Hi, I've got a new one for the web shop. I want a wind-up desk toy: a cat riding on a little round robot vacuum that potters about the desk. It's for people who work from home and buy small gifts online. We'd sell about 50,000 a year, and I need it at around 2.50 euros ex works, so think about part count from the start. There's no dealer to sort out a bad one. Every broken or fiddly toy comes back to us.

It ships by letter post. Everything has to fit a carton measuring 120 x 80 x 30 mm inside, and the toy has to stay under 50 g so the packed letter stays in the cheap band. If the customer has to do anything before playing, it must be obvious and need no tools or glue. On one full wind it should run at least 1 m and 10 seconds, never faster than 200 mm/s, and stay within a clear patch of desk 400 mm square. When it bumps into a wall or a stack of books it should turn away and carry on, not sit there pushing.

People will be rough with it. They'll keep winding when it's full, turn the winder the wrong way while holding the wheels, drag it backwards and lean on it, so allow for 50 N of hand pressing down. It will also drive off desks. After an 850 mm fall on to a hard floor it must still run, with no spring or sharp bits getting out. If the cat comes off, that's fine as long as it goes straight back on.

## Design

**What the post, the desk and the hands ask**

The carton's 30 mm depth sets the layout, and the run and the wall set the drive. The worst loads come from people:

- 50 N pressed down, possibly all over one wheel.
- A hard twist on the winder against held wheels, taken as 100 N mm.
- A fall of 0.047 kg × 9.81 × 0.85 m = 0.39 J, which may land on the winding knob.

**A toy that posts in two pieces**

With the cat in place the toy is 73 mm high on a 65 mm drum, so no position fits a 30 mm carton. The cat therefore ships loose and the buyer pushes it on to a plug 4.5 mm high. The plug is egg-shaped, so the cat goes on one way only. Two small ribs on the plug crush as they enter and grip the cat.

The drum with its plug is 26.5 mm deep and 73.1 mm long over the knob. The cat, about 51 x 33 x 20 mm, lies beside it.

A key on top would sit under the cat and need a crown gear. A side knob keeps the winding shaft parallel to the axle, so plain spur gears do.

**Getting off a wall with one tyre**

| Drive | Head-on into a wall | Verdict |
|---|---|---|
| Tyres on both wheels, 23 and 17 mm off centre | Equal pushes act 3 mm off centre; turns only if wall friction is below 3/39.7 = 0.08 | Stalls |
| One tyre, free castor in front | Turns, but in the open nothing holds the nose and it tends to spin on the spot | Misses the 1 m run |
| One tyre, fixed front wheel set askew | Turns if wall friction is below 23/39.7 = 0.58, less a little for the front wheel's drag | Chosen |

The 39.7 mm runs from the axle to the front of the drum. The tyre sits 23 mm out, about as far as its slot can go inside the rim. The idle wheel and the front wheel are hard acetal, so they skid when the drum turns. This also saves a tyre.

A grippy wall can pass 0.58 and would hold a bare drum. A loose acetal ring therefore runs round the drum below the knob and stands 1.4 mm proud: the wall holds the ring, and the drum turns inside it. The ring lies on the edge of the bottom plate, with its toe under the shell's round lower edge, so it can't come off.

The front wheel is 22.7 mm ahead of the axle and turned 11°. The toy therefore circles at 22.7/tan 11° = 117 mm radius and sweeps 2 × (117 + 33.9) = 302 mm.

**Six turns into a metre**

The mainspring is hard strip, 0.1 x 6 x 400 mm. At 0.7% strain when tight it gives 105 N mm² × 0.14/mm = 14.7 N mm. Six turns take off 105 × 37.7/400 = 9.9, which leaves 4.8 N mm.

One 22:10 gear stage would give 13.2 wheel turns, or about 0.5 m. Two stages step up 4.84, giving 29 turns of a 15 mm wheel: 1.37 m at the tyre and 1.14 m at the drum's centre.

| Axis | Needs | Has |
|---|---|---|
| Winding shaft, 2 mm | 100 N mm from a rough hand | 64 MPa in torsion |
| Intermediate gear | 100/2.2 = 45 N mm, 18 N on the pinion's teeth | 3.2 mm of shared face |
| Drive axle, 1.5 mm | Bearing drag at the tread: 0.46 N × 0.3 × 0.75/7.5 = 0.014 N | 4.8/4.84/7.5 = 0.13 N with the spring nearly down, before gear losses |

The motor case hangs through a window in the bottom plate, where the axle's gear needs depth. That takes 2.2 mm off the drum's height.

**Keeping it slow**

If only a tenth of the spring's 0.37 J reached the wheels, it would drive 47 g to 1.3 m/s, so the train needs a brake. A star with eight points throws a forked pallet to and fro, and the pallet's inertia sets the pace. In zinc the estimate is 130 mm/s at full wind. An acetal pallet of the same shape would be about 4.7 times lighter and run about 2.2 times faster, over the limit.

The speed falls with the root of the torque, to 130 × √(4.8/14.7) = 74 mm/s, so the run lasts about 1140/102 = 11 s. A short pallet that ends just past the star has 33 g mm² of inertia. It would start at 130 × √(50/33) = 160 mm/s and stop after about 9 s. The pallet therefore carries a weight on past the star, cut off short of the intermediate gear, and has about 50 g mm². The run has to be timed, as the 130 mm/s is itself an estimate.

**Rough hands and falls**

- **Overwinding or dragging backward:** the spring's outer hook pulls on one of three notches in its chamber. At an estimated 25 N mm it slips out and drops into the next.
- **Winding:** three springy pawls click past a toothed ring on the first gear, then push it as the spring runs down.
- **A blow on the knob:** its stem stands 0.3 mm off the shell, while the shaft has 1.2 mm of room inward. The shell takes the blow before the motor does.
- **Leaning on it:** a rib of the shell stands 0.7 mm above each wheel on the axle. On the drive side it touches at about 3 × 210,000 × 0.249 × 0.56/(10² × 33.4) = 26 N, allowing for bearing play. The axle then carries 26 × 10/0.331 = 785 MPa, so it has to be hardened.
- **Spring escape:** the spring has a closed case of its own inside the drum.

**Pieces and how they are made**

At 50,000 a year moulds pay, and moulded-on pivots replace separate pins and bearings.

| Pieces | Material | Process and what it asks |
|---|---|---|
| Top shell, bottom plate, knob | ABS | Injection moulded; 0.6° draft on most walls, shell 1.5 mm, plate 1.2 mm |
| Gear case, partition, spring case | ABS | Injection moulded; one core forms all the gear case's bearings, so they keep their centres |
| Cat | PVC | Injection moulded in its own colour; halves part along the outline, core from below |
| First gear, clutch pawl, escape wheel, wall ring | Acetal | Injection moulded |
| Intermediate gear, axle gear | PA6 | Injection moulded; nylon meets acetal at the first and last mesh |
| Drive, idle and steering wheels | Acetal | Injection moulded; slides for the tyre's groove |
| Tyre | TPE | Injection moulded, stretched on |
| Pallet | Zinc | Die-cast with its pivots |
| Winding shaft, drive axle | 23MnB4 | Cold headed with a collar, knurled, hardened, plated |
| Mainspring | Spring steel strip | Formed on a coiler |

Bought parts are one 1.5 x 10 dowel pin for the front wheel and three 2 x 6 thread-forming screws. There are no cables, boards or cells.

**Closing it up and opening it again**

1. Press the axle gear on the axle and the clutch on the winding shaft, each up to its collar.
2. Push the spring into its case and grease it.
3. Stand the train in the open gear case on its long pivots, and drop the winding shaft with its clutch through the first gear.
4. Lower the partition; the case's pins lead it on to the pointed pivots.
5. Press on the spring case; two loops snap over ledges.
6. Fit the wheels and the knob.
7. Lay the ring on the bottom plate, then the front wheel and the motor in it. Lower the shell, which holds all three down, and drive three screws from below.

For service, three screws free the motor, which is changed whole.

**Check against the brief**

| Target | Verdict |
|---|---|
| Carton 120 x 80 x 30 mm | Met: about 101 x 73.1 x 26.5 mm with the cat beside the drum |
| Under 50 g | To be weighed: 47 g as modelled, which leaves 3 g |
| Nothing fiddly for the buyer | Met: one push, one way round, no tools. The force, an estimated 18 N and 32 N at worst, is to be tested |
| At least 1 m and 10 s | To be tested: about 11 s estimated, and 1.14 m by the gearing |
| Not over 200 mm/s | To be tested: about 130 estimated |
| 400 mm patch | To be tested: 302 mm if the wheels don't skid |
| Turns away from walls | Missed in part: at half wind a bare drum is expected to stay against a grippy wall on the knob's side, and to stick more often where desk and wall are both rough. The ring keeps the wall's grip off the drum, but a rough desk still drags on the hard wheels, and no sum shows that the ring is enough at half wind; that has to be tested. The rest is to be tested |
| Overwinding, backward winding and dragging | To be tested |
| 50 N pressed down | To be tested |
| 850 mm fall | To be tested |
| 2.50 euros | Not costed. One tyre, moulded pivots, no separate bearings and a cat fitted by the buyer serve it; the ring costs a mould of its own |

Weak spots I accept:

- Nothing stops the toy at a desk's edge.
- The cat's grip varies with moulding scatter, from an estimated 12 N down to 3 N. That is still far above its weight, but a fall may knock it off. The same push puts it back on; how well the crushed ribs grip a second time has to be tested.
- With all bearing play taken up, the gears' contact ratio is only about 1.1.

Every open line in the table holds up the toy's release. Two trials come first: the run has to be timed, and the ring tried at half wind against a grippy wall on the knob's side. The price needs quotes for the moulds, the pieces and the assembly.

design.py (build123d, millimetres) builds the pieces and their assembly, and ends with product, the parts list, where each made piece names the folder of its shop programs. Its other words: bodies: what moves as one, the first standing still; joins: how the copies of a body hold; joints: a tree, each at 0 in the pose drawn; holds_by: the pair that keeps a setting, or hand, or load; flexible: thin and springy; couples: gears, screws, belts and cables; followers: pushed along until they touch; rolls: how it runs on the floor; springs: their two ends; order: each copy with the way it comes from, and how far; show: about six seconds of the product at work; along: threaded on before the wire is fixed; pushed: stays until it is moved on; bends: pressed aside as the other moves; yearly: how many are made in a year; spec: the ratings, loads, sizes and flows of such a product; drives: what moves each axis. Part 1 of 2:

FILE: design.py
"""A clockwork desk toy, a cat that rides a small robot vacuum. The knob points to +x; it drives toward -y."""
import functools
import math
from bisect import bisect
from itertools import accumulate

from build123d import *


def sin(degrees):
    return math.sin(math.radians(degrees))


def cos(degrees):
    return math.cos(math.radians(degrees))


def tan(degrees):
    return math.tan(math.radians(degrees))


def polar(radius, degrees, centre=(0, 0)):
    return (centre[0] + radius * cos(degrees), centre[1] + radius * sin(degrees))


def reached(a, from_a, b, from_b):
    """The way from a to the point at those distances from a and b, left of the line between them."""
    span = math.dist(a, b)
    return math.degrees(math.atan2(b[1] - a[1], b[0] - a[0]) + math.acos((from_a ** 2 + span ** 2 - from_b ** 2) / (2 * from_a * span)))


UPRIGHT = (Align.CENTER, Align.CENTER, Align.MIN)

# ---- Drum ----
DRUM_R, DRUM_TOP, TOP_EDGE_R, LOW_EDGE_R = 32.5, 22, 2.5, 3
UNDERSIDE = 2.5  # ground clearance
DRAFT, FIT, WHEEL_ROOM = 0.6, 0.1, 0.7  # degrees; play a side at locating faces; room round the wheels
SHELL_WALL, PLATE_T, RIB_T, FOOT_R = 1.5, 1.2, 1.1, 0.4  # FOOT_R: at the foot of ribs, bosses and hubs
RIM_Z, STEP_H, STEP_PLAY = 3.4, 1, 0.25  # the seam lies under the lower edge, with a locating step inside it
WIDEST_Z, CEILING, FLOOR = UNDERSIDE + LOW_EDGE_R, DRUM_TOP - SHELL_WALL, UNDERSIDE + PLATE_T
SEAM_Z = RIM_Z - FIT
SCREW_D, SCREW_L, PILOT_D, SCREW_HOLE_D, BOSS_D, WELL_D = 2, 6, 1.6, 2.4, 4.2, 4.4  # thread-forming screws 2 x 6
WELL_TOP = 14  # where the plate's wells meet the shell's bosses
SCREWS = [polar(25.3, a) for a in (48, 132, 270)]
PADS, PAD_D, PAD_H = [polar(26, a) for a in (215, 325, 90)], 3.4, 1.5  # anti-tip pads
RING_PLAY, RING_T, RING_TOE, RING_TOE_TOP, RING_TOP, RING_SEAT_R = 0.2, 1.1, 0.75, 4.7, 9.5, 33  # the loose ring that meets the walls; RING_SEAT_R: the plate's edge under it
TAB_BACK = 0.8  # the tab in the knob's slot stands back from the drum's face, so that the ring's toe passes it
CRADLE_H, CRADLE_GRIP = 4, 3.5
CLAMP_YS, CLAMP_H, CLAMP_CHEEK, CLAMP_LEAD = (2, 13), 3.5, 2.5, 5  # the shell's cheeks beside the motor

# ---- Knob. Its stem ends just off the shell, which takes a blow on the knob before anything in the motor does ----
KNOB_Z, KNOB_D, KNOB_FROM, KNOB_TO, KNOB_EDGE_R, STEM_D, STEM_FROM = 13, 4.9, 33.4, 39.2, 0.8, 4, 32.7
FLUTES, FLUTE_D, FLUTE_DEEP = 18, 0.6, 0.12
SLOT_R, SLOT_DRAFT, TAB_TOP = 1.3, 3, 11.6  # the wall's slot for the shaft and the tab that closes it
GUSSET_L, GUSSET_TOP = 6, 11  # behind the tab
BRACE_OFF, BRACE_L, BRACE_T, BRACE_LOW = 3.2, 7, 0.9, 8  # the shell's braces beside the slot

# ---- Clockwork motor. Its pieces are drawn in (y, z) of the toy; their own z runs along x from the partition
CASE_WALL, GEAR_ROOM, SPRING_ROOM, PARTITION_T = 1.1, 13.2, 6.4, 1.2
GEAR_FACE, SPRING_FLOOR = GEAR_ROOM + CASE_WALL, -PARTITION_T - SPRING_ROOM
SPRING_FACE = SPRING_FLOOR - CASE_WALL
MOTOR_HALF = (GEAR_FACE - SPRING_FACE) / 2
MOTOR_X = MOTOR_HALF - GEAR_FACE  # the partition's face toward the gears; the motor is centred
MOTOR_TOP, MOTOR_BACK, CORNER_R, NOSE_R, BELLY_R = CEILING - FIT, 24, 2.3, 5, 6
MOTOR_FRONT = KNOB_Z - MOTOR_TOP
POST_D, CASE_PIN_D, CASE_PIN_L, CASE_PIN_PRESS = 3.7, 1.6, 3.5, 0.08
CASE_PINS = [(MOTOR_FRONT + CORNER_R, FLOOR + CORNER_R), (MOTOR_BACK - CORNER_R, FLOOR + CORNER_R), (MOTOR_BACK - CORNER_R, MOTOR_TOP - CORNER_R)]
SNAPS = [Location((MOTOR_FRONT, 11.5), 180), Location((MOTOR_BACK, KNOB_Z))]  # a loop on the spring case catches a ledge on the gear case
LEDGE_W, LEDGE_L, CATCH, CATCH_ROOM = 2, 6, 0.6, 0.15  # CATCH_ROOM: between the ledge's end and the loop's bar, with the case shut
LOOP_W, LOOP_T, LOOP_OFF, LOOP_BAR, LOOP_ROOT = 6, 1.6, 0.4, 2, 2  # LOOP_OFF: its gap to the wall
BEARING_H, BEARING_WALL = 1.5, 1.2  # bosses outside the case
PLAY, PIVOT_PLAY = 0.15, 0.1  # on the diameter of a wire, whose knurl has to pass, and of a moulded pivot
FLOAT, LEAD = 0.15, 0.3  # at each end of an arbor; lead-in
PRESS = 0.02  # on the wire's diameter; a knurl's crests stand 0.1 more
PIVOT_D, ARBOR_D = 1.4, 2.4
FOOT_L, PIVOT_L, POINT_L, POINT_D = 2.6, 1.15, 0.7, 0.6  # an arbor stands upright on its long pivot while the other's point finds the partition

# Train: 22:10 twice steps up 4.84 to the axle, and 21:10 on to the escapement
# With all play taken up the contact ratio is still 1.1. The teeth bear 100 N mm on the knob, turned backward against held wheels.
FIRST_MODULE, MODULE, PRESSURE_ANGLE, SHIFT, BACKLASH, ROOT_R = 0.5, 0.4, 20, 0.3, 0.06, 0.12
FIRST_TEETH, MIDDLE_TEETH, AXLE_TEETH, PINION_TEETH = 22, 22, 21, 10
FIRST_GAP = FIRST_MODULE * (FIRST_TEETH + PINION_TEETH) / 2 - FIT / 2  # set close: the teeth's thrust takes up the play of three bearings outward
MIDDLE_GAP, ESCAPE_GAP = (MODULE * (teeth + PINION_TEETH) / 2 for teeth in (MIDDLE_TEETH, AXLE_TEETH))
TYRE_D, AXLE_Y, PALLET_GAP, PALLET_WAY = 15, 7.2, 5.7, 55
WIND_AT, AXLE_AT = (0, KNOB_Z), (AXLE_Y, TYRE_D / 2)
FIRST_WAY = reached(WIND_AT, FIRST_GAP, AXLE_AT, MIDDLE_GAP)
MIDDLE_AT = polar(FIRST_GAP, FIRST_WAY, WIND_AT)
MIDDLE_WAY = math.degrees(math.atan2(AXLE_AT[1] - MIDDLE_AT[1], AXLE_AT[0] - MIDDLE_AT[0]))
ESCAPE_AT = polar(ESCAPE_GAP, 0, AXLE_AT)
PALLET_AT = polar(PALLET_GAP, PALLET_WAY, ESCAPE_AT)
BELLY_AT = (AXLE_Y + ESCAPE_GAP / 2, AXLE_AT[1])
FIRST_FROM, FIRST_W, MIDDLE_W, AXLE_W, SIDE_GAP = 3.7, 3.8, 2.5, 1.4, 0.6  # face widths; the gap between faces that pass each other
PLANES = list(accumulate((FIRST_W + SIDE_GAP, MIDDLE_W + SIDE_GAP), initial=FIRST_FROM))  # where the first, the intermediate and the axle's wheel begin
FIRST_HUB_D, JOURNAL_D = 4.8, 3.8
GATE_AT, GATE_NOTCH_W, GATE_NOTCH_DEEP = polar(5.15, 15), 2, 0.45  # a notch in the first gear's rim keeps its gate off the partition
DIMPLE_AT, DIMPLE_D, DIMPLE_DEEP = (2.75, 0), 1.2, 0.3  # a dimple in the axle gear keeps its gate off the case
STAR_POINTS, STAR_R, STAR_ROOT_R, STAR_FROM, STAR_TO, TIP_R = 8, 4.6, 2.55, 5, 6.9, 0.3
ESCAPE_HUB_D, ESCAPE_PINION_L = 5.1, 4.5
PALLET_R, PALLET_FROM, PALLET_TO, PALLET_SWING = 5.2, 0.7, 7.3, 18
PALLET_WEIGHT_TO, PALLET_WEIGHT_ARC = 12.6, (-12, 164)  # the weight past the star; where its arc starts and how far it goes, in degrees
PALLET_FORK = [(1.8, -1.25), (2, -2.7), (PALLET_R, -1.5)]  # throat, tip and heel of one horn

# One-way clutch: three springy pawls in a toothed ring on the first gear, moulded in one with the spring's arbor
RING_D, RATCHET_TEETH, RATCHET_TIP_R, RATCHET_ROOT_R = 11.4, 12, 4.45, 4.8
END_ROOM = 1.2  # the winding shaft can go in so far before the arbor meets the case, or the pawls the partition
PAWLS, PAWL_FROM, PAWL_W, PAWL_TO, PAWL_HUB_R, PAWL_R, PAWL_T, PAWL_TIP_R = 3, END_ROOM, 1.5, 5, 2.4, 4.25, 0.8, 4.75
PAWL_SPOKE, PAWL_ARC, PAWL_RAMP = 18, 108, 22  # degrees
RING_TO = PAWL_FROM + PAWL_W + FLOAT
SHAFT_D, SHAFT_FROM, SHAFT_END, SHAFT_COLLAR_D = 2, 1.6, 38, 3.4  # SHAFT_END in the toy's x

# Mainspring: six turns draw the coil nearly tight, at 14 N mm
# Wound on, the outer hook is drawn out of its notch at about 25 N mm and drops into the next. Turned backward, the inner hook rides up the arbor's snail and lets go.
SNAIL_D, SNAIL_FROM, SNAIL_TO, SNAIL_PIVOT_D = 3.4, SPRING_FLOOR + END_ROOM, END_ROOM - PARTITION_T - LEAD, 1.8
SNAIL_FACE, SNAIL_RAMP = 0.25, [(1.35, -80), (1.75, -148)]  # the straight of its catch; radius and degrees along its ramp
STRIP_T, STRIP_W, STRIP_STRAIN, WIND_TURNS = 0.1, 6, 0.007, 6  # STRIP_STRAIN: wound tight
HOOK_R, HOOK_BEND, INNER_HOOK_L, OUTER_HOOK_L = 0.45, 100, 0.15, 0.6
EYE_R, COIL_STEPS = 1.76, [0, 0.5, 0.3] + [0.11] * 29  # the radius gained each half turn; the outer coils press on the chamber's wall, and are drawn just apart
TAIL_BEND, TAIL_FREE_R = 60, 20  # the end of the last coil is formed flatter, and keeps the hook in its notch at full wind
CHAMBER_R, CHAMBER_WALL = 5.8, 1.4
NOTCHES, NOTCH_WAY, NOTCH_R, NOTCH_FACE, NOTCH_EDGE_R = 3, 25, 7, 0.25, 0.35  # NOTCH_FACE: off the notch's own radius
NOTCH_FLOOR, NOTCH_RAMP = 10, 38  # degrees at which they end

# ---- Wheels
# One tyre drives, far out on an axle near the drum's middle: its lever is 0.58 of that of a wall's friction, so it spins the drum off the wall.
# The other two wheels are hard, and the front one lightly loaded, so that they skid then; in the open its skew steers a wide curve.
AXLE_D, DRIVE_X, IDLE_X, COLLAR_D, COLLAR_T, SLEEVE_D, SEAT_TO = 1.5, -23, 17, 2.8, 0.7, 3, 5.5  # SEAT_TO: where the gear's press fit ends, in the motor's z
TYRE_W, TYRE_EDGE_R, TYRE_STRETCH = 2.6, 0.6, 0.4
RIM_D, FLANGE_D, FLANGE_T, RIM_T, WEB_T, HUB_D, DRIVE_HUB_D, DRIVE_HUB_L = 12, 13.4, 0.9, 1, 1.2, 3.6, 4.2, 4
WHEEL_HALF, IDLE_HUB_FROM = TYRE_W / 2 + FLANGE_T, MOTOR_HALF + BEARING_H + 3 * FIT
IDLE_W, IDLE_RIM_T, IDLE_BOSS_H, IDLE_PLAY, CHEEK_L, CHEEK_TOP = 3, 1.4, 0.9, 0.2, 4, 10  # a cheek on the plate keeps the idle wheel on the axle
AXLE_FROM, AXLE_TO = DRIVE_X - WHEEL_HALF + WEB_T, IDLE_X + IDLE_W / 2 + IDLE_BOSS_H - IDLE_PLAY
BUMPER_L = 5  # a rib over each wheel stops it before the axle takes a set
STEER_Y, STEER_SKEW, STEER_D, STEER_W, STEER_RIM_T, STEER_EDGE_R, STEER_PLAY = -15.5, 11, 10, 3, 1.7, 0.8, 0.2
PIN_D, PIN_L = 1.5, 10  # dowel pin ISO 2338
KEEPER_W, KEEPER_T, KEEPER_OFF = 4, 1.25, 3.7  # the shell's keepers shut the pin in its lugs
STEERING = Location((0, STEER_Y, 0), STEER_SKEW)
CASE_BEARINGS = [(WIND_AT, JOURNAL_D + PIVOT_PLAY), (AXLE_AT, AXLE_D + PLAY), *[(at, PIVOT_D + PIVOT_PLAY) for at in (MIDDLE_AT, ESCAPE_AT, PALLET_AT)]]

# ---- Cat: x as in the toy, z from its seat, depths from its parting plane
CAT_Y = 2.5  # its parting plane lies behind the drum's centre
CAT_TRUNK = [  # z, chest side x, back side x, depth in front, depth behind
    (0, -15.9, 12.2, 4.6, 6.8), (1.6, -16.3, 13, 4.6, 7), (3.4, -15.6, 12.6, 4.6, 7.2), (5.4, -15.1, 11.4, 4.6, 7.2),
    (8, -15, 11.2, 4.6, 7.3), (12, -15.8, 11.1, 4.8, 7.5), (17, -17.2, 10.6, 5.4, 7.8), (21, -18.2, 9.9, 6.3, 8),
    (25, -18.7, 8.9, 7, 8), (28, -18.7, 7.7, 7.2, 7.8), (31, -18.7, 5.7, 6.8, 7.2), (33, -18.8, 3.6, 6.2, 6.6),
    (34.7, -18.9, 0.9, 5.5, 6.1), (36, -19, -2, 5, 5.7), (37.2, -19, -4.7, 4.8, 5.4), (38.2, -19.1, -6.1, 4.7, 5.2),
    (39.6, -19.2, -6.6, 4.7, 5), (42, -19.3, -6.6, 4.6, 4.6), (44, -19.4, -6.6, 4.2, 4), (46.5, -19.6, -6.4, 3.2, 3),
    (48.5, -19.9, -6.2, 2.4, 2.2), (50.2, -20, -6.2, 1.8, 1.4), (51.2, -19.9, -6.3, 1.4, 1)]
CAT_CROWN = [(0, 48.4), (0.2, 48.4), (0.36, 48.5), (0.55, 49.7), (0.74, 50.8), (0.88, 51.1), (0.96, 50.8), (1, 50.2)]  # share of the half width, z
FACE_X, BROW_Z = -13, 44
EYE_OFF, EYE_Z, EAR_OFF, EAR_Z, NOSE_Z = 2.6, 42.4, 5.2, 48.5, 39.7
FRONT_MASSES = [  # x, z, half width, half height, lean, depth of its middle, bulge, blend
    (-12.3, 27, 6.2, 8, 0, 1.6, 5.9, 2),  # chest
    (-3, 28.8, 9, 4, -28, 4.6, 2.5, 1.8),  # shoulder
    (-1.2, 14, 6.4, 8.5, -4, 6.6, 2.9, 0.5),  # thigh
    (3.4, 11.5, 7.4, 12, 0, 2.6, 6, 2),  # hip
    (-14.4, 1.3, 1.9, 2.1, 0, 1.4, 2.4, 0.4),  # far fore paw
    (-11.4, 1.2, 2.7, 2, 0, 4.8, 2.3, 0.4),  # near fore paw
    (-6.3, 0.9, 2.9, 1.5, -8, 6.9, 1.9, 0.3),  # hind paw
    (FACE_X, 42.8, 6.3, 5.6, 0, 1, 5.5, 1),  # skull
    (FACE_X, 40.6, 4.6, 2.8, 0, 4, 2.7, 0.9),  # cheeks
    (FACE_X, 41.6, 1.2, 3.2, 0, 6.3, 1.1, 0.8),  # bridge of the nose
    (FACE_X, 38.2, 1.7, 1, 0, 5.8, 1.4, 0.5),  # chin
    *[(FACE_X + side, 39.1, 1.7, 1.3, 25 * side, 6.2, 1.3, 0.7) for side in (-1, 1)]]  # whisker pads
BACK_MASSES = [
    (-11, 26, 6, 8, 0, 1.6, 5.2, 2),  # shoulder
    (-1.4, 13.5, 6.6, 8.9, -4, 7.6, 3.2, 0.8),  # thigh
    (3, 11, 7.8, 12, 0, 3, 6.8, 2),  # hip
    (-6, 1, 3.6, 1.8, 0, 7, 2, 0.5),  # hind paw
    (FACE_X, 42.8, 6.3, 5.6, 0, 0.8, 5.2, 1.5)]  # skull
NEAR_LEG = [(1, -11, 2, 3.7), (7, -10.7, 2, 3.7), (14, -10.9, 2.3, 4), (21, -11, 3.3, 3.6), (27, -10, 4, 2.6)]  # z, x, radius, depth
FAR_LEG = [(1, -13.6, 2, 0.6), (7, -13.2, 1.9, 0.8), (14, -14, 2.3, 1.2), (21, -15.2, 2.9, 1.2), (27, -15, 3, 0.8)]
TAIL = [(-10.6, 5, 1.7, 5.2), (-7, 4.1, 1.8, 6.3), (-2.5, 2.7, 2, 7.1), (2.5, 2.1, 2.1, 7.4), (7, 2.1, 2.2, 6.2), (10, 2.1, 2.2, 4), (13, 2.1, 2.2, 0)]  # x, z, radius, depth
TAIL_ROOT = [(0, 2.4, 2.4, 5.4), (4, 2.2, 2.4, 7), (7, 2.1, 2.3, 6.6), (10, 2.1, 2.2, 4.4), (13, 2.1, 2.2, 0)]
FRONT_HOLLOWS = [  # x, z, half width, half height, lean, how deep
    *[(FACE_X + side * EYE_OFF, EYE_Z + 0.3, 2.2, 1.7, 10 * side, 0.45) for side in (-1, 1)],  # eye sockets
    *[(FACE_X + side * EAR_OFF, EAR_Z, 1.3, 2.1, -18 * side, 1.5) for side in (-1, 1)],  # ears
    (-13.7, 13, 0.8, 9.5, 7, 0.7),  # between the fore legs
    (FACE_X, 38.7, 0.4, 0.8, 0, 0.25),  # cleft of the lip
    *[(FACE_X + side * 0.9, 38.1, 1.3, 0.4, 12 * side, 0.3) for side in (-1, 1)],  # mouth
    *[(x, 0.6, 0.5, 1.7, 0, 0.5) for x in (-14.8, -12.4, -10.9, -7.8, -6.3)]]  # toes
CAT_WAIST = [(0, 0.55), (8, 0.5), (16, 0.3), (24, 0.1), (32, 0)]  # z, how much the trunk thins toward the fore legs
CAT_STEPS = [(0, 0.35), (7, 0.4), (10, 0.8), (20, 0.6), (25, 0.7), (31, 0.6), (35, 0.3), (BROW_Z, 0.3)]  # z, step between sections
EYE_W, EYE_H, EYE_SLANT, EYE_DEEP, EYEBALL_R, EYEBALL_OFF = 3.1, 1.4, 6, 0.5, 3.6, 1.5
NOSE_W, NOSE_H, NOSE_PROUD = 1.8, 1.3, 0.2
CORE_LEAN = 10  # the core draws down and toward the tail
CAT_CORE = [  # z; x and radius at the chest; x, y and radius at the back; x before the lean
    (0, -7.7, 3.3, 2.8, 0.5, 5.9), (4.5, -6.9, 3.25, 3, 0.5, 5.6), (22, -6.8, 3, 3, 0.5, 5.3), (29, -6.8, 2.9, 2.4, 0.3, 4.4), (34, -6.7, 2.8, -0.2, 0.1, 3.3),
    (38, -6.6, 2.7, -4.2, 0, 2.9), (44, -6.4, 2.6, -5, 0, 2.7), (46, -6, 1.3, -4.8, 0, 1.4)]
PLUG_H, PLUG_WALL, STUB_D = CAT_CORE[1][0], 1.1, 3.2  # the buyer pushes the cat on to a plug on the shell; it is egg-shaped like the hollow's mouth, so it fits one way
CRUSH_RIB_D, CRUSH, CREST_Z = 1.2, 0.15, PLUG_H - LEAD  # a crush rib on each side of the plug; CRUSH: how far its crest, as moulded, stands into the cat


# ---- Outlines that several pieces share ----
def half_section(*points):
    """Half the section of a round piece, as (radius, z), to revolve about Z."""
    with BuildSketch(Plane.XZ) as section:
        with BuildLine():
            Polyline(*points, close=True)
        make_face()
    return section.sketch


def teeth_outline(teeth, z, module=MODULE):
    """Involute teeth, the first on +X. A pinion is shifted out and its wheel as far in; under the base circle a pinion's flanks are radial, a wheel's parallel."""
    pinion = teeth == PINION_TEETH
    shift, pitch_r = SHIFT if pinion else -SHIFT, module * teeth / 2
    base_r, root_r, tip_r = pitch_r * cos(PRESSURE_ANGLE), pitch_r + module * (shift - 1.25), pitch_r + module * (shift + 1)

    def involute(r):
        return math.sqrt((r / base_r) ** 2 - 1) - math.acos(base_r / r)

    half = (module * (math.pi / 2 + 2 * shift * tan(PRESSURE_ANGLE)) - BACKLASH / 2) / (2 * pitch_r) + involute(pitch_r)
    flank = [(r, math.degrees(half - involute(r))) for r in (base_r + (tip_r - base_r) * (k / 4) ** 1.5 for k in range(5))]
    foot, pitch = flank[0][1] * (1 if pinion else base_r / (root_r + ROOT_R)), 360 / teeth
    heel = foot + math.degrees(ROOT_R / root_r)
    with BuildSketch(Plane.XY.offset(z)) as outline:
        with BuildLine():
            for at in (k * pitch for k in range(teeth)):
                for side in (-1, 1):
                    RadiusArc(polar(root_r, at + side * heel), polar(root_r + ROOT_R, at + side * foot), side * -ROOT_R)
                    Line(polar(root_r + ROOT_R, at + side * foot), polar(base_r, at + side * flank[0][1]))
                    Spline([polar(r, at + side * a) for r, a in flank])
                Line(polar(tip_r, at - flank[-1][1]), polar(tip_r, at + flank[-1][1]))
                Line(polar(root_r, at + heel), polar(root_r, at + pitch - heel))
        make_face()
    return outline.sketch


def meshed(angle, teeth, way):
    """The angle of a pinion that lies that way from a wheel at that angle."""
    return way + 180 - 180 / PINION_TEETH + (way - angle) * teeth / PINION_TEETH


def case_outline(z, inset=0):
    """The motor's side view: rounded over the spring, with a belly under the axle's gear and the escape wheel."""
    with BuildSketch(Plane.XY.offset(z)) as outline:
        with Locations((MOTOR_FRONT + inset, FLOOR + inset)):
            Rectangle(MOTOR_BACK - MOTOR_FRONT - 2 * inset, MOTOR_TOP - FLOOR - 2 * inset, align=Align.MIN)
        corners = vertices().sort_by_distance((MOTOR_FRONT, MOTOR_TOP))
        fillet(corners[1:], CORNER_R - inset)
        fillet(vertices().sort_by_distance((MOTOR_FRONT, MOTOR_TOP))[0], NOSE_R - inset)
        with Locations(BELLY_AT):
            SlotCenterToCenter(ESCAPE_GAP, 2 * (BELLY_R - inset))
    return outline.sketch


def drum_section(inset=0):
    """Half the drum's section, or that of the room inside its shell."""
    top, r = DRUM_TOP - inset, DRUM_R - inset
    with BuildSketch(Plane.XZ) as section:
        with BuildLine():
            Polyline((r, WIDEST_Z), (r - (top - WIDEST_Z) * tan(DRAFT), top), (0, top), (0, UNDERSIDE))
            if inset:
                Polyline((0, UNDERSIDE), (r + LOW_EDGE_R * tan(DRAFT), UNDERSIDE), (r, WIDEST_Z))
            else:
                Line((0, UNDERSIDE), (r - LOW_EDGE_R, UNDERSIDE))
                RadiusArc((r - LOW_EDGE_R, UNDERSIDE), (r, WIDEST_Z), -LOW_EDGE_R)
        make_face()
        fillet(vertices().group_by(Axis.Y)[-1].sort_by(Axis.X)[-1], TOP_EDGE_R - inset)
    return section.sketch


def slot_outline(x, inset=0, top=KNOB_Z):
    """The slot under the winding shaft, or the tab in it."""
    high, low = (SLOT_R - inset + (KNOB_Z - z) * tan(SLOT_DRAFT) for z in (top, UNDERSIDE))
    with BuildSketch(Plane.YZ.offset(x)) as outline:
        Polygon((-low, UNDERSIDE), (low, UNDERSIDE), (high, top), (-high, top), align=None)
        if not inset:
            with Locations(WIND_AT):
                Circle(SLOT_R)
    return outline.sketch


def hollow_outline(row, grow=0):
    """A section of the cat's hollow: an arc at the chest, one at the back and their tangents."""
    z, x0, r0, x1, y1, r1 = row
    chest, back = (x0 - z * tan(CORE_LEAN), 0), (x1 - z * tan(CORE_LEAN), y1)
    way, flank = math.degrees(math.atan2(y1, x1 - x0)), math.degrees(math.acos((r0 - r1) / math.dist(chest, back)))
    with BuildSketch(Plane.XY.offset(z)) as outline:
        with BuildLine():
            rump, breast = CenterArc(back, r1 + grow, way - flank, 2 * flank), CenterArc(chest, r0 + grow, way + flank, 360 - 2 * flank)
            Line(rump @ 1, breast @ 0)
            Line(breast @ 1, rump @ 0)
        make_face()
    return outline.sketch


def feet(part, z):
    """The edges where walls, ribs and bosses rise from the flat face at that height."""
    flat = part.faces().filter_by(Plane.XY).filter_by_position(Axis.Z, z - FIT / 10, z + FIT / 10)[0]
    rim, way = set(flat.edges()), flat.normal_at().Z
    rising = [face for face in part.faces() if face.geom_type != GeomType.TORUS and (face.center().Z - z) * way > FIT]
    return [edge for face in rising for edge in face.edges() if edge in rim]


def arbor_section(wide_from, wide_to):
    """An arbor with a pointed pivot for the partition and a long one for the case; it is thickest where its wheel or weight sits."""
    a, b, r, pivot = FLOAT, GEAR_ROOM - FLOAT, ARBOR_D / 2, PIVOT_D / 2
    point = a - PIVOT_L - POINT_L
    return half_section((0, point), (POINT_D / 2, point), (pivot, a - PIVOT_L), (pivot, a), (r, a), (r + (wide_from - a) * tan(DRAFT), wide_from),
                        (r + (b - wide_to) * tan(DRAFT), wide_to), (r, b), (pivot, b), (pivot, b + FOOT_L - LEAD), (pivot - LEAD / 2, b + FOOT_L), (0, b + FOOT_L))


def bore_section(d, mouth, depth):
    """A bore with a lead-in at its mouth; a negative depth runs toward -z."""
    return half_section((0, mouth), (d / 2 + LEAD / 2, mouth), (d / 2, mouth + math.copysign(LEAD, depth)), (d / 2, mouth + depth), (0, mouth + depth))


def bore(d, mouth, depth):
    with BuildPart() as hole:
        revolve(bore_section(d, mouth, depth), Axis.Z)
    return hole.part


# ---- Drum ----
def crush_rib():
    """It is upright, and the cat's mouth tapers, so it grips with its upper end."""
    r = CRUSH_RIB_D / 2
    with BuildPart() as rib:
        revolve(half_section((0, 0), (r + CREST_Z * tan(DRAFT), 0), (r, CREST_Z), (r - LEAD, PLUG_H), (0, PLUG_H)), Axis.Z)
    return rib.part


def cat_plug():
    """A thin ring with play in the mouth of the cat's hollow. Two crush ribs grip the cat, and the ring gives behind them."""
    mouth, top = CAT_CORE[:2]
    x, y, r = along([mouth, top], CREST_Z)[2:]
    with BuildPart() as plug:
        loft([hollow_outline(mouth, -FIT), hollow_outline(top, -FIT)], ruled=True)
        chamfer(edges().group_by(Axis.Z)[-1], LEAD)
        with Locations((x - CREST_Z * tan(CORE_LEAN), y)):
            with PolarLocations(r + CRUSH - CRUSH_RIB_D / 2, 2, 90):
                add(crush_rib())
        extrude(hollow_outline(top, -FIT - PLUG_WALL), -PLUG_H, taper=DRAFT, mode=Mode.SUBTRACT)
    return plug.part


def make_top_shell():
    with BuildPart() as shell:
        revolve(drum_section(), Axis.Z)
        revolve(drum_section(SHELL_WALL), Axis.Z, mode=Mode.SUBTRACT)
        split(bisect_by=Plane.XY.offset(RIM_Z))
        extrude(slot_outline(DRUM_R - 2 * SHELL_WALL), 3 * SHELL_WALL, dir=(1, 0, 0), mode=Mode.SUBTRACT)
        with BuildSketch(Plane.XY.offset(CEILING)):  # screw bosses
            with Locations(SCREWS):
                Circle(BOSS_D / 2)
        extrude(amount=WELL_TOP - CEILING, taper=DRAFT)
        with Locations(SCREWS):
            add(bore(PILOT_D, WELL_TOP, CEILING - WELL_TOP), mode=Mode.SUBTRACT)
        with BuildSketch(Plane.XY.offset(CEILING)):  # ribs that the motor sits between
            with Locations([(0, y) for y in CLAMP_YS]):
                Rectangle(2 * (MOTOR_HALF + FIT + CLAMP_CHEEK), RIB_T)
        extrude(amount=-CLAMP_H, taper=DRAFT)
        with BuildSketch(Plane(STEERING).offset(CEILING)):  # keepers over the steering pin
            with GridLocations(2 * KEEPER_OFF, 0, 2, 1):
                Rectangle(KEEPER_T, KEEPER_W)
        extrude(amount=(STEER_D + PIN_D + FIT) / 2 - CEILING, taper=DRAFT)
        with BuildSketch(Plane(STEERING).offset(CEILING)):  # the web between them
            Rectangle(2 * KEEPER_OFF, RIB_T)
        extrude(amount=STEER_D + 2 * WHEEL_ROOM - CEILING, taper=DRAFT)
        with BuildSketch(Plane.XY.offset(CEILING)):  # bumpers over the wheels
            with Locations((DRIVE_X, AXLE_Y), (IDLE_X, AXLE_Y)):
                Rectangle(BUMPER_L, RIB_T)
        extrude(amount=TYRE_D + WHEEL_ROOM - CEILING, taper=DRAFT)
        fillet(feet(shell.part, CEILING), FOOT_R)
        for side in (-1, 1):  # braces that tie the wall behind the knob to the top
            for z, deep, thick in ((CEILING, BRACE_L, BRACE_T + 3 * FIT), (BRACE_LOW, SHELL_WALL, BRACE_T)):
                with BuildSketch(Plane.XY.offset(z)):
                    with Locations((DRUM_R - SHELL_WALL + LEAD, side * BRACE_OFF)):
                        Rectangle(deep, thick, align=(Align.MAX, Align.CENTER))
            loft()
        with BuildSketch(Plane.XZ):  # the motor's seat in the ribs, with a lead-in
            with Locations((0, CEILING)):
                Trapezoid(2 * (MOTOR_HALF + FIT + CLAMP_H * tan(CLAMP_LEAD)), CLAMP_H, 90 - CLAMP_LEAD, align=(Align.CENTER, Align.MAX))
        extrude(amount=-MOTOR_BACK, mode=Mode.SUBTRACT)
        with Locations((0, CAT_Y, DRUM_TOP)):
            add(cat_plug())
            Cone(STUB_D / 2, STUB_D / 2 - PLUG_H * tan(SLOT_DRAFT), PLUG_H, align=UPRIGHT)  # the sprue's stub, cut off level with the plug
    return shell.part


def make_bottom_plate():
    step_r, step_top = DRUM_R - SHELL_WALL - STEP_PLAY, FLOOR + STEP_H
    with BuildPart() as plate:
        revolve(drum_section(), Axis.Z)
        split(bisect_by=Plane.XY.offset(SEAM_Z), keep=Keep.BOTTOM)
        revolve(half_section((0, UNDERSIDE), (RING_SEAT_R - LEAD, UNDERSIDE), (RING_SEAT_R, UNDERSIDE + LEAD), (RING_SEAT_R, SEAM_Z), (0, SEAM_Z)), Axis.Z)  # the edge that carries the wall ring
        revolve(half_section((0, SEAM_Z), (step_r, SEAM_Z), (step_r, step_top - LEAD), (step_r - LEAD, step_top), (step_r - RIB_T, step_top),
                             (step_r - RIB_T - FIT, FLOOR), (0, FLOOR)), Axis.Z)
        with BuildPart():  # the tab that closes the knob's slot
            revolve(drum_section(TAB_BACK), Axis.Z)
            revolve(half_section((0, UNDERSIDE), (step_r - LEAD - FIT, UNDERSIDE), (step_r, KNOB_Z), (0, KNOB_Z)), Axis.Z, mode=Mode.SUBTRACT)
            extrude(slot_outline(DRUM_R - 2 * SHELL_WALL, FIT, TAB_TOP), 3 * SHELL_WALL, dir=(1, 0, 0), mode=Mode.INTERSECT)
        with BuildSketch(Plane.XY.offset(FLOOR)):  # screw wells
            with Locations(SCREWS):
                Circle(WELL_D / 2 + PLATE_T)
        extrude(amount=WELL_TOP - FLOOR, taper=DRAFT)
        with BuildSketch(Plane.XY.offset(UNDERSIDE)):
            with Locations(SCREWS):
                Circle(WELL_D / 2)
        extrude(amount=WELL_TOP - PLATE_T - UNDERSIDE, taper=DRAFT, mode=Mode.SUBTRACT)
        fillet(feet(plate.part, FLOOR), FOOT_R)
        with Locations([(*at, WELL_TOP) for at in SCREWS]):
            Hole(SCREW_HOLE_D / 2)
        with BuildSketch(Plane.XY.offset(FLOOR)):  # the cheek outside the idle wheel
            with Locations((IDLE_X + IDLE_W / 2 + IDLE_BOSS_H + IDLE_PLAY, AXLE_Y)):
                Rectangle(CHEEK_L, RIB_T + LEAD, align=(Align.MIN, Align.CENTER))
        extrude(amount=CHEEK_TOP - FLOOR, taper=DRAFT)
        chamfer(edges(Select.LAST).group_by(Axis.Z)[-1].sort_by(Axis.X)[0], 2 * LEAD)
        for z, deep, thick in ((FLOOR, GUSSET_L, RIB_T + 2 * FIT), (GUSSET_TOP, 2 * LEAD, RIB_T)):  # gusset behind the tab
            with BuildSketch(Plane.XY.offset(z)):
                with Locations((step_r + LEAD, 0)):
                    Rectangle(deep, thick, align=(Align.MAX, Align.CENTER))
        loft()
        with BuildPart():  # cradle: a bracket round each end of the motor
            length, middle = MOTOR_BACK - MOTOR_FRONT + 2 * FIT, (MOTOR_BACK + MOTOR_FRONT) / 2
            for size, taper, mode in (((2 * (MOTOR_HALF + FIT + RIB_T), length + 2 * RIB_T), DRAFT, Mode.ADD),
                                      ((2 * (MOTOR_HALF + FIT), length), -DRAFT, Mode.SUBTRACT),
                                      ((DRUM_R, length - 2 * CRADLE_GRIP), -SLOT_DRAFT, Mode.SUBTRACT)):
                with BuildSketch(Plane.XY.offset(FLOOR)):
                    with Locations((0, middle)):
                        Rectangle(*size)
                extrude(amount=CRADLE_H, taper=taper, mode=mode)
        with BuildSketch(Plane.XY.offset(UNDERSIDE)):  # openings for the wheels and the motor's belly
            for x, half in ((DRIVE_X, WHEEL_HALF), (IDLE_X, IDLE_W / 2)):
                with Locations((x, AXLE_Y)):
                    RectangleRounded(2 * (half + WHEEL_ROOM), 2 * math.sqrt((TYRE_D / 2 + WHEEL_ROOM) ** 2 - (AXLE_AT[1] - FLOOR) ** 2), WHEEL_ROOM)
            with Locations((0, BELLY_AT[0])):
                Rectangle(2 * (MOTOR_HALF + 2 * FIT), ESCAPE_GAP + 2 * math.sqrt((BELLY_R + 2 * FIT) ** 2 - (AXLE_AT[1] - FLOOR) ** 2))
            with Locations(STEERING):
                RectangleRounded(STEER_W + 2 * WHEEL_ROOM, STEER_D + WHEEL_ROOM + LEAD, WHEEL_ROOM)
        extrude(amount=PLATE_T, mode=Mode.SUBTRACT)
        with BuildSketch(Plane(STEERING).offset(FLOOR)):  # lugs for the steering pin, which reach in to the wheel's hub
            Rectangle(PIN_L + 2 * (FLOAT + RIB_T), PIN_D + FIT + 2 * RIB_T)
            Rectangle(STEER_W + 2 * STEER_PLAY, STEER_D, mode=Mode.SUBTRACT)
        extrude(amount=(STEER_D + PIN_D) / 2 - FLOOR, taper=DRAFT)
        with BuildSketch(Plane(STEERING).offset((STEER_D - PIN_D) / 2)):
            Rectangle(PIN_L + 2 * FLOAT, PIN_D + FIT)
        extrude(amount=PIN_D, mode=Mode.SUBTRACT)
        with BuildSketch(Plane.XY.offset(UNDERSIDE)):  # anti-tip pads
            with Locations(PADS):
                Circle(PAD_D / 2)
        extrude(amount=-PAD_H, taper=15)
        fillet(edges().group_by(Axis.Z)[0], PAD_H / 2)
    return plate.part


def make_wall_ring():
    """A grippy wall holds it, and the drum turns inside it. Its toe lies between the plate's edge and the shell's round lower edge."""
    inner, lean = DRUM_R + RING_PLAY, (RING_TOP - RIM_Z) * tan(DRAFT)
    outer = inner + RING_T
    with BuildPart() as ring:
        revolve(half_section((inner - RING_TOE, RIM_Z), (outer - LEAD, RIM_Z), (outer, RIM_Z + LEAD), (outer + lean, RING_TOP - LEAD),
                             (outer + lean - LEAD, RING_TOP), (inner + lean, RING_TOP), (inner, RING_TOE_TOP)), Axis.Z)
    return ring.part


def make_knob():
    """Along z, which is the toy's x."""
    with BuildPart() as knob:
        with BuildSketch(Plane.XY.offset(KNOB_FROM)):
            Circle(KNOB_D / 2)
        extrude(amount=KNOB_TO - KNOB_FROM, taper=DRAFT)
        fillet(edges().sort_by(Axis.Z)[-1], KNOB_EDGE_R)
        with BuildSketch(Plane.XY.offset(KNOB_FROM)):
            with PolarLocations((KNOB_D + FLUTE_D) / 2 - FLUTE_DEEP, FLUTES, 180 / FLUTES):
                Circle(FLUTE_D / 2)
        extrude(amount=KNOB_TO - KNOB_FROM, taper=-DRAFT, mode=Mode.SUBTRACT)
        with BuildSketch(Plane.XY.offset(KNOB_FROM)):
            Circle(STEM_D / 2)
        extrude(amount=STEM_FROM - KNOB_FROM, taper=DRAFT)
        revolve(bore_section(SHAFT_D - PRESS, STEM_FROM, SHAFT_END - STEM_FROM), Axis.Z, mode=Mode.SUBTRACT)
    return knob.part


# ---- Clockwork motor ----
def case_cup(room):
    """A half of the case, open at z = 0, with a post in three corners."""
    with BuildPart() as cup:
        extrude(case_outline(0), room + CASE_WALL, taper=DRAFT)
        extrude(case_outline(0, CASE_WALL), room, taper=DRAFT, mode=Mode.SUBTRACT)
        fillet(feet(cup.part, room), LEAD)
        with Locations(CASE_PINS):
            Cone(POST_D / 2, POST_D / 2 + room * tan(DRAFT), room, align=UPRIGHT)
    return cup.part


def make_gear_case():
    with BuildPart() as case:
        add(case_cup(GEAR_ROOM))
        with BuildSketch():  # the pins that lead the partition on to the pivots, and close the case
            with Locations(CASE_PINS):
                Circle(CASE_PIN_D / 2)
        extrude(amount=-PARTITION_T - CASE_PIN_L)
        chamfer(edges().group_by(Axis.Z)[0], LEAD)
        for place in SNAPS:  # ledges
            with BuildSketch(Plane(place)):
                Rectangle(2 * (LOOP_OFF + CATCH), LEDGE_W)
            extrude(amount=LEDGE_L, taper=DRAFT)
        for at, d in CASE_BEARINGS:
            with BuildSketch(Plane.XY.offset(GEAR_FACE)):
                with Locations(at):
                    Circle(d / 2 + BEARING_WALL)
            extrude(amount=BEARING_H, taper=SLOT_DRAFT)
            with Locations(at):
                add(bore(d, GEAR_ROOM, CASE_WALL + BEARING_H), mode=Mode.SUBTRACT)
    return case.part


def make_partition():
    with BuildPart() as partition:
        extrude(case_outline(0), -PARTITION_T)
        for places, d in (([WIND_AT], SNAIL_D + 2 * PLAY), ([AXLE_AT], AXLE_D + 3 * PLAY), ([MIDDLE_AT, ESCAPE_AT, PALLET_AT], PIVOT_D + PIVOT_PLAY),
                          (CASE_PINS[:1], CASE_PIN_D + PIVOT_PLAY), (CASE_PINS[2:], CASE_PIN_D + 2 * LEAD)):  # on the case's pins, a close hole locates it and one is clear
            with Locations(places):
                add(bore(d, 0, -PARTITION_T), mode=Mode.SUBTRACT)
        with BuildSketch():  # the slot that turns it
            with Locations(CASE_PINS[1]):
                SlotCenterToCenter(2 * LEAD, CASE_PIN_D + PIVOT_PLAY)
        extrude(amount=-PARTITION_T, mode=Mode.SUBTRACT)
    return partition.part


def loop_window():
    """The opening in a snap loop, which runs out toward the spring case's floor."""
    with BuildPart() as window:
        with BuildSketch(Plane.YZ):
            with Locations((0, LEDGE_L + CATCH_ROOM)):
                Trapezoid(LEDGE_W + 2 * FIT + 2 * (LEDGE_L - SPRING_FACE) * tan(SLOT_DRAFT), LEDGE_L - SPRING_FACE, 90 - SLOT_DRAFT, align=(Align.CENTER, Align.MAX))
        extrude(amount=2 * LOOP_T)
    return window.part


def snap_loop():
    """It stands on the outside of a wall at x = 0; its bar has a lead-in."""
    tip = LEDGE_L + LOOP_BAR
    with BuildPart() as loop:
        with BuildSketch(Plane.XY.offset(-PARTITION_T)):
            with Locations((LOOP_OFF, 0)):
                Rectangle(LOOP_T, LOOP_W, align=(Align.MIN, Align.CENTER))
        extrude(amount=tip + PARTITION_T, taper=DRAFT)
        chamfer(edges().group_by(Axis.Z)[-1].sort_by(Axis.X)[0], CATCH)
        with BuildSketch(Plane.XY.offset(-PARTITION_T)):
            with Locations((LOOP_OFF + LOOP_T, 0)):
                Rectangle(LOOP_OFF + LOOP_T + CASE_WALL / 2, LOOP_W, align=(Align.MAX, Align.CENTER))
        extrude(amount=-LOOP_ROOT, taper=DRAFT)
        add(loop_window(), mode=Mode.SUBTRACT)
    return loop.part


def chamber_outline():
    """The spring's chamber. Each notch has a square face that the outer hook pulls on, and a ramp that it comes down."""
    edge = (math.sqrt(CHAMBER_R ** 2 - NOTCH_FACE ** 2), NOTCH_FACE)
    with BuildSketch(Plane.XY.offset(SPRING_FLOOR)) as outline:
        with Locations(WIND_AT):
            Circle(CHAMBER_R)
            with PolarLocations(0, NOTCHES, NOTCH_WAY):
                Polygon((CHAMBER_R / 2, NOTCH_FACE), (NOTCH_R, NOTCH_FACE), polar(NOTCH_R, NOTCH_FLOOR), polar(CHAMBER_R, NOTCH_RAMP), align=None)
        ways = [Location(WIND_AT, NOTCH_WAY + 360 / NOTCHES * k) for k in range(NOTCHES)]
        fillet([vertices().sort_by_distance((way * Pos(*edge)).position)[0] for way in ways], NOTCH_EDGE_R)
    return outline.sketch


def make_spring_case():
    with BuildPart() as case:
        mirror(case_cup(SPRING_ROOM), Plane.XY.offset(-PARTITION_T / 2))
        with BuildSketch(Plane.XY.offset(SPRING_FLOOR)):  # the chamber's wall, which goes round the notches
            with Locations(WIND_AT):
                Circle(CHAMBER_R + CHAMBER_WALL)
                Rectangle(2 * CHAMBER_R, 4 * CHAMBER_R, align=(Align.MAX, Align.CENTER))
                with PolarLocations(CHAMBER_R, NOTCHES, NOTCH_WAY + NOTCH_FLOOR):
                    Circle(NOTCH_R + CHAMBER_WALL - CHAMBER_R)
            add(case_outline(0, CASE_WALL / 2), mode=Mode.INTERSECT)
        extrude(amount=SPRING_ROOM, taper=DRAFT)
        extrude(chamber_outline(), SPRING_ROOM, taper=-DRAFT, mode=Mode.SUBTRACT)
        with Locations((*WIND_AT, -PARTITION_T - 2 * LEAD)):  # its lead-in
            Cone(CHAMBER_R, CHAMBER_R + LEAD, 2 * LEAD, align=UPRIGHT, mode=Mode.SUBTRACT)
        with Locations(CASE_PINS):  # sockets for the gear case's pins
            add(bore(CASE_PIN_D - CASE_PIN_PRESS, -PARTITION_T, -CASE_PIN_L - 2 * LEAD), mode=Mode.SUBTRACT)
        with Locations(SNAPS):
            add(snap_loop())
        with BuildSketch(Plane.XY.offset(SPRING_FACE)):  # the axle's bearing
            with Locations(AXLE_AT):
                Circle(AXLE_D / 2 + BEARING_WALL)
        extrude(amount=-BEARING_H, taper=SLOT_DRAFT)
        for at, d in ((AXLE_AT, AXLE_D + PLAY), (WIND_AT, SNAIL_PIVOT_D + PIVOT_PLAY)):
            with Locations(at):
                add(bore(d, SPRING_FLOOR, -CASE_WALL - BEARING_H), mode=Mode.SUBTRACT)
    return case.part


def spring_steps():
    """The strip from its inner to its outer hook: (length, 0) is a straight, (radius, degrees) a bend, to the left if positive."""
    *radii, last = (radius + step / 2 for radius, step in zip(accumulate(COIL_STEPS, initial=EYE_R), COIL_STEPS))
    coils = [(radius, 180) for radius in radii] + [(last, 180 - TAIL_BEND), (last, TAIL_BEND)]
    return [(INNER_HOOK_L, 0), (HOOK_R, HOOK_BEND), *coils, (HOOK_R, -HOOK_BEND), (OUTER_HOOK_L, 0)]


def spring_start():
    """The inner hook's tip and the strip's way there, placed so that the coils are centred on the shaft."""
    way = Vector(polar(1, 90 - HOOK_BEND))
    return Vector(*polar(HOOK_R, -HOOK_BEND, (EYE_R - HOOK_R, 0)), (SPRING_FLOOR - PARTITION_T) / 2) - way * INNER_HOOK_L, way


@functools.cache
def spring_path():
    edges, (at, way) = [], spring_start()
    for size, degrees in spring_steps():
        edges.append(JernArc(at, way, size, degrees, mode=Mode.PRIVATE).edge() if degrees else Edge.make_line(at, at + way * size))
        at, way = edges[-1] @ 1, edges[-1] % 1
    return edges


def make_mainspring():
    at, way = spring_start()
    with BuildPart() as spring:
        with BuildSketch(Plane(at, x_dir=way.rotate(Axis.Z, 90), z_dir=way)):
            Rectangle(STRIP_T, STRIP_W)
        sweep(path=Wire(spring_path()))
    return spring.part


def wire_profile(d, start, collar, collar_d, end):
    """(radius, z) of a wire with pointed ends and an upset collar, which begins at that z."""
    r = d / 2
    return [(0, start), (r - LEAD / 2, start), (r, start + LEAD), (r, collar), (collar_d / 2, collar), (collar_d / 2, collar + COLLAR_T),
            (r, collar + COLLAR_T), (r, end - LEAD), (r - LEAD / 2, end), (0, end)]


def shaft_profile():
    """The clutch is pressed home on the collar, which bears on the first gear when the knob is pulled."""
    return wire_profile(SHAFT_D, SHAFT_FROM, PAWL_TO, SHAFT_COLLAR_D, SHAFT_END - MOTOR_X)


def make_winding_shaft():
    with BuildPart() as shaft:
        revolve(half_section(*shaft_profile()), Axis.Z)
    return shaft.part


def snail_cut():
    """The hollow in the spring's arbor: it leaves a catch that fills the inner hook, with a ramp behind it."""
    with BuildSketch(Plane.XY.offset(SNAIL_TO)) as outline:
        with BuildLine():
            catch = CenterArc((EYE_R - HOOK_R, 0), HOOK_R - STRIP_T / 2, 0, -HOOK_BEND)
            face = PolarLine(catch @ 1, SNAIL_FACE, direction=catch % 1)
            ramp = ThreePointArc(face @ 1, *(polar(*at) for at in SNAIL_RAMP))
            Polyline(ramp @ 1, polar(3 * SNAIL_D, SNAIL_RAMP[-1][1] / 2), catch @ 0)
        make_face()
    return outline.sketch


def make_clutch_pawl():
    inner, arbor, pivot = PAWL_R - PAWL_T, SNAIL_D / 2, SNAIL_PIVOT_D / 2
    with BuildPart() as pawl:
        revolve(half_section((0, SPRING_FACE - POINT_L), (pivot - POINT_L / 2, SPRING_FACE - POINT_L), (pivot, SPRING_FACE), (pivot, SNAIL_FROM),  # its point opens the spring's eye
                             (arbor - (PAWL_FROM - SNAIL_FROM) * tan(DRAFT), SNAIL_FROM + POINT_L), (arbor, PAWL_FROM), (0, PAWL_FROM)), Axis.Z)
        extrude(snail_cut(), SNAIL_TO - SNAIL_FROM, dir=(0, 0, -1), mode=Mode.SUBTRACT)
        with BuildSketch(Plane.XY.offset(PAWL_FROM)):
            for tip in (360 / PAWLS * k for k in range(PAWLS)):
                root, ramp = tip - PAWL_ARC, tip - PAWL_RAMP
                with BuildLine():
                    Polyline(polar(inner, root + PAWL_SPOKE), polar(PAWL_HUB_R - LEAD, root + 2 * PAWL_SPOKE), polar(PAWL_HUB_R - LEAD, root), polar(PAWL_R, root))
                    CenterArc((0, 0), PAWL_R, root, ramp - root)
                    Polyline(polar(PAWL_R, ramp), polar(PAWL_TIP_R, tip), polar(inner, tip))
                    CenterArc((0, 0), inner, root + PAWL_SPOKE, PAWL_ARC - PAWL_SPOKE)
                make_face()
            Circle(PAWL_HUB_R)
        extrude(amount=PAWL_W)
        with BuildSketch(Plane.XY.offset(PAWL_FROM + PAWL_W)):
            Circle(PAWL_HUB_R)
        extrude(amount=PAWL_TO - PAWL_FROM - PAWL_W, taper=DRAFT)
        revolve(bore_section(SHAFT_D - PRESS, PAWL_TO, SHAFT_FROM - FLOAT - PAWL_TO), Axis.Z, mode=Mode.SUBTRACT)
    return pawl.part


def make_first_gear():
    face, pitch, shoulder, recess = FIRST_FROM + FIRST_W, 360 / RATCHET_TEETH, GEAR_ROOM - FLOAT, PAWL_TO + COLLAR_T + FIT
    with BuildPart() as gear:
        with BuildSketch(Plane.XY.offset(FIRST_FROM)):
            Circle(RING_D / 2)
        extrude(amount=FLOAT - FIRST_FROM, taper=DRAFT)
        with BuildSketch(Plane.XY.offset(FLOAT)):  # the ratchet ring
            Polygon([polar(r, k * pitch) for k in range(RATCHET_TEETH) for r in (RATCHET_ROOT_R, RATCHET_TIP_R)], align=None)
        extrude(amount=RING_TO - FLOAT, mode=Mode.SUBTRACT)
        with Locations((0, 0, FLOAT)):  # its lead-in, which closes the pawls
            Cone(RATCHET_ROOT_R + FIT, RATCHET_TIP_R - FIT, PAWL_FROM - 2 * FLOAT, align=UPRIGHT, mode=Mode.SUBTRACT)
        extrude(teeth_outline(FIRST_TEETH, FIRST_FROM, FIRST_MODULE), FIRST_W, dir=(0, 0, 1))
        with BuildSketch(Plane.XY.offset(shoulder)):
            Circle(FIRST_HUB_D / 2)
        extrude(amount=face - shoulder, taper=-DRAFT)
        fillet(feet(gear.part, face), LEAD)
        with BuildSketch(Plane.XY.offset(shoulder)):  # the journal, on which it stands in the case until the shaft comes
            Circle(JOURNAL_D / 2)
        extrude(amount=FOOT_L)
        chamfer(edges().sort_by(Axis.Z)[-1], LEAD / 2)
        with BuildSketch(Plane.XY.offset(RING_TO)):  # room for the clutch's hub and the shaft's collar
            Circle(PAWL_HUB_R + 2 * LEAD)
        extrude(amount=recess - RING_TO, taper=SLOT_DRAFT, mode=Mode.SUBTRACT)
        with BuildSketch(Plane.XY.offset(FLOAT)):
            with Locations(GATE_AT):
                Rectangle(2 * GATE_NOTCH_W, GATE_NOTCH_W)
        extrude(amount=GATE_NOTCH_DEEP, taper=30, mode=Mode.SUBTRACT)
        revolve(bore_section(SHAFT_D + PLAY, recess, GEAR_ROOM), Axis.Z, mode=Mode.SUBTRACT)
    return gear.part


def make_intermediate_gear():
    pinion, wheel = FIRST_FROM + SIDE_GAP, PLANES[1]
    with BuildPart() as gear:
        revolve(arbor_section(pinion, wheel + MIDDLE_W), Axis.Z)
        extrude(teeth_outline(PINION_TEETH, pinion, FIRST_MODULE), wheel - pinion, dir=(0, 0, 1))
        extrude(teeth_outline(MIDDLE_TEETH, wheel), MIDDLE_W, dir=(0, 0, 1))
        fillet(feet(gear.part, wheel + MIDDLE_W), FOOT_R)
    return gear.part


def make_axle_gear():
    """Its plain sleeve takes the axle's knurl and stops on the collar; beyond the knurl the bore widens, so that nothing strains the pinion."""
    collar, pinion, wheel, end, r = FLOAT + COLLAR_T, PLANES[1] - SIDE_GAP, PLANES[2], GEAR_ROOM - FLOAT, (AXLE_D - PRESS) / 2
    with BuildPart() as gear:
        with BuildSketch(Plane.XY.offset(collar)):
            Circle(SLEEVE_D / 2)
        extrude(amount=pinion - collar, taper=-DRAFT)
        extrude(teeth_outline(PINION_TEETH, pinion), wheel - pinion, dir=(0, 0, 1))
        extrude(teeth_outline(AXLE_TEETH, wheel), AXLE_W, dir=(0, 0, 1))
        with BuildSketch(Plane.XY.offset(wheel + AXLE_W)):
            Circle(HUB_D / 2)
        extrude(amount=end - wheel - AXLE_W)
        fillet(feet(gear.part, wheel + AXLE_W), LEAD)
        with BuildSketch(Plane.XY.offset(wheel + AXLE_W)):
            with Locations(DIMPLE_AT):
                Circle(DIMPLE_D / 2)
        extrude(amount=-DIMPLE_DEEP, taper=15, mode=Mode.SUBTRACT)
        revolve(bore_section(AXLE_D - PRESS, collar, SEAT_TO - collar), Axis.Z, mode=Mode.SUBTRACT)
        revolve(half_section((0, SEAT_TO), (r, SEAT_TO), (r + (end - SEAT_TO) * tan(DRAFT), end), (0, end)), Axis.Z, mode=Mode.SUBTRACT)
    return gear.part


def make_escape_wheel():
    top = PLANES[2] + AXLE_W + LEAD
    with BuildPart() as wheel:
        revolve(arbor_section(STAR_FROM, STAR_TO), Axis.Z)
        with BuildSketch(Plane.XY.offset(STAR_FROM)):
            Polygon([polar(STAR_ROOT_R if k % 2 else STAR_R, 180 / STAR_POINTS * k) for k in range(2 * STAR_POINTS)], align=None)
            fillet(vertices(), TIP_R)
        extrude(amount=STAR_TO - STAR_FROM)
        with BuildSketch(Plane.XY.offset(top - ESCAPE_PINION_L)):
            Circle(ESCAPE_HUB_D / 2)
        extrude(amount=STAR_TO - top + ESCAPE_PINION_L, taper=-DRAFT)
        extrude(teeth_outline(PINION_TEETH, top), ESCAPE_PINION_L, dir=(0, 0, -1))
    return wheel.part


def make_pallet():
    """Zinc: its inertia of some 50 g mm2 holds the toy to about 130 mm/s at full wind."""
    with BuildPart() as pallet:
        revolve(arbor_section(PALLET_FROM, PALLET_TO), Axis.Z)
        for z in (PALLET_FROM, PALLET_TO):
            with BuildSketch(Plane.XY.offset(z)):
                with BuildLine():
                    Polyline((-PALLET_R, 0), *[(-x, y) for x, y in PALLET_FORK[::-1]], *PALLET_FORK, (PALLET_R, 0))
                    CenterArc((0, 0), PALLET_R, 0, 180)
                make_face()
                fillet(vertices().filter_by(lambda v: v.Y < -TIP_R), TIP_R)
                if z == PALLET_TO:
                    offset(amount=(PALLET_FROM - PALLET_TO) * tan(DRAFT))
        loft(ruled=True)
        with BuildSketch(Plane.XY.offset(PALLET_TO)):  # the weight past the star, which stops short of the intermediate gear
            with BuildLine():
                rim = CenterArc((0, 0), PALLET_R - FIT, *PALLET_WEIGHT_ARC)
                Polyline(rim @ 1, (0, 0), rim @ 0)
            make_face()
        extrude(amount=PALLET_WEIGHT_TO - PALLET_TO, taper=DRAFT)
    return pallet.part

# ---- Wheels ----
def axle_profile():
    """The gear is pressed home on the collar, which runs against the partition as the gear's hub does against the case."""
    return wire_profile(AXLE_D, AXLE_FROM, MOTOR_X + FLOAT, COLLAR_D, AXLE_TO)


def make_drive_axle():
    with BuildPart() as axle:
        revolve(half_section(*axle_profile()), Axis.Z)
    return axle.part


def make_drive_wheel():
    """z = 0 in the middle of the tyre; the hub points to -z, toward the motor. The axle's end bottoms in its bore."""
    rim, inner, flange, hub, web = RIM_D / 2, RIM_D / 2 - RIM_T, FLANGE_D / 2, DRIVE_HUB_D / 2, WHEEL_HALF - WEB_T
    with BuildPart() as wheel:
        revolve(half_section((0, -DRIVE_HUB_L), (hub, -DRIVE_HUB_L), (hub + FIT, web), (inner - FIT, web), (inner, -WHEEL_HALF), (flange, -WHEEL_HALF), (flange, -TYRE_W / 2),
                             (rim, -TYRE_W / 2), (rim, TYRE_W / 2), (flange, TYRE_W / 2), (flange, WHEEL_HALF), (0, WHEEL_HALF)), Axis.Z)
        fillet(feet(wheel.part, web), FOOT_R)
        revolve(bore_section(AXLE_D - PRESS, -DRIVE_HUB_L, DRIVE_HUB_L + web), Axis.Z, mode=Mode.SUBTRACT)
    return wheel.part


def make_idle_wheel():
    """It has no tyre, so that it skids; the hub points to -z, toward the motor."""
    web, hub_end = IDLE_W / 2 - WEB_T, IDLE_HUB_FROM - IDLE_X
    with BuildPart() as wheel:
        Cylinder(TYRE_D / 2, IDLE_W)
        fillet(edges().filter_by(GeomType.CIRCLE), STEER_EDGE_R)
        with BuildSketch(Plane.XY.offset(-IDLE_W / 2)):
            Circle(TYRE_D / 2 - IDLE_RIM_T)
        extrude(amount=IDLE_W - WEB_T, taper=SLOT_DRAFT, mode=Mode.SUBTRACT)
        with BuildSketch(Plane.XY.offset(hub_end)):
            Circle(HUB_D / 2)
        extrude(amount=web - hub_end, taper=-DRAFT)
        fillet(feet(wheel.part, web), FOOT_R)
        with BuildSketch(Plane.XY.offset(IDLE_W / 2)):  # the boss that runs against the plate's cheek
            Circle(HUB_D / 2)
        extrude(amount=IDLE_BOSS_H, taper=SLOT_DRAFT)
        revolve(bore_section(AXLE_D + IDLE_PLAY, hub_end, IDLE_X), Axis.Z, mode=Mode.SUBTRACT)
    return wheel.part


def make_tyre():
    with BuildPart() as tyre:
        Cylinder(TYRE_D / 2, TYRE_W)
        fillet(edges().filter_by(GeomType.CIRCLE), TYRE_EDGE_R)
        Cylinder((RIM_D - TYRE_STRETCH) / 2, TYRE_W, mode=Mode.SUBTRACT)
    return tyre.part


def make_steering_wheel():
    with BuildPart() as wheel:
        Cylinder(STEER_D / 2, STEER_W)
        fillet(edges().filter_by(GeomType.CIRCLE), STEER_EDGE_R)
        with BuildSketch(Plane.XY.offset(STEER_W / 2), Plane.XY.reverse().offset(STEER_W / 2)):  # cored out on both sides
            Circle(STEER_D / 2 - STEER_RIM_T)
        extrude(amount=(WEB_T - STEER_W) / 2, taper=SLOT_DRAFT, mode=Mode.SUBTRACT)
        with BuildSketch():
            Circle(HUB_D / 2)
        extrude(amount=STEER_W / 2, both=True, taper=DRAFT)
        Cylinder((PIN_D + STEER_PLAY) / 2, STEER_W, mode=Mode.SUBTRACT)
    return wheel.part


# ---- Bought ----
def make_steering_pin():
    with BuildPart() as pin:
        Cylinder(PIN_D / 2, PIN_L, align=UPRIGHT)
        chamfer(edges().filter_by(GeomType.CIRCLE), PIN_D / 10)
    return pin.part


def make_screw():
    head_r, head_h, point_l = 0.95 * SCREW_D, 0.83 * SCREW_D, 0.8 * SCREW_D
    with BuildPart() as screw:
        revolve(half_section((0, -SCREW_L), (SCREW_D / 10, -SCREW_L), (SCREW_D / 2, point_l - SCREW_L), (SCREW_D / 2, 0), (head_r, 0), (head_r, head_h), (0, head_h)), Axis.Z)
        fillet(edges().group_by(Axis.Z)[-1], 0.4 * head_h)
        with BuildSketch(Plane.XY.offset(head_h)):  # cross recess
            Rectangle(SCREW_D, SCREW_D / 4)
            Rectangle(SCREW_D / 4, SCREW_D)
        extrude(amount=-head_h / 2, mode=Mode.SUBTRACT)
    return screw.part


# ---- Cat ----
def along(rows, at):
    """The sizes at one place of a smooth curve through rows; the first column is the place."""
    at = min(max(at, rows[0][0]), rows[-1][0])
    k = min(bisect([r[0] for r in rows], at), len(rows) - 1)
    before, a, b, after = rows[max(k - 2, 0)], rows[k - 1], rows[k], rows[min(k + 1, len(rows) - 1)]
    h = b[0] - a[0]
    t = (at - a[0]) / h
    return [(1 + 2 * t) * (1 - t) ** 2 * a[i] + t * t * (3 - 2 * t) * b[i]
            + t * (1 - t) * h * ((1 - t) * (b[i] - before[i]) / (b[0] - before[0]) - t * (after[i] - a[i]) / (after[0] - a[0]))
            for i in range(1, len(a))]


def blend(a, b, radius):
    """The greater of two depths, with the crease between them filled."""
    return max(a, b) + max(radius - abs(a - b), 0) ** 2 / (4 * radius)


def dome(out):
    """Height of a unit dome at that distance from its middle; its flank runs on at 20 degrees of draft."""
    return math.sqrt(1 - out * out) if out < cos(20) else (1 - out * cos(20)) / sin(20)


def oval(x, z, x0, z0, wide, high, lean):
    x, z = x - x0, z - z0
    return math.hypot((x * cos(lean) + z * sin(lean)) / wide, (z * cos(lean) - x * sin(lean)) / high)
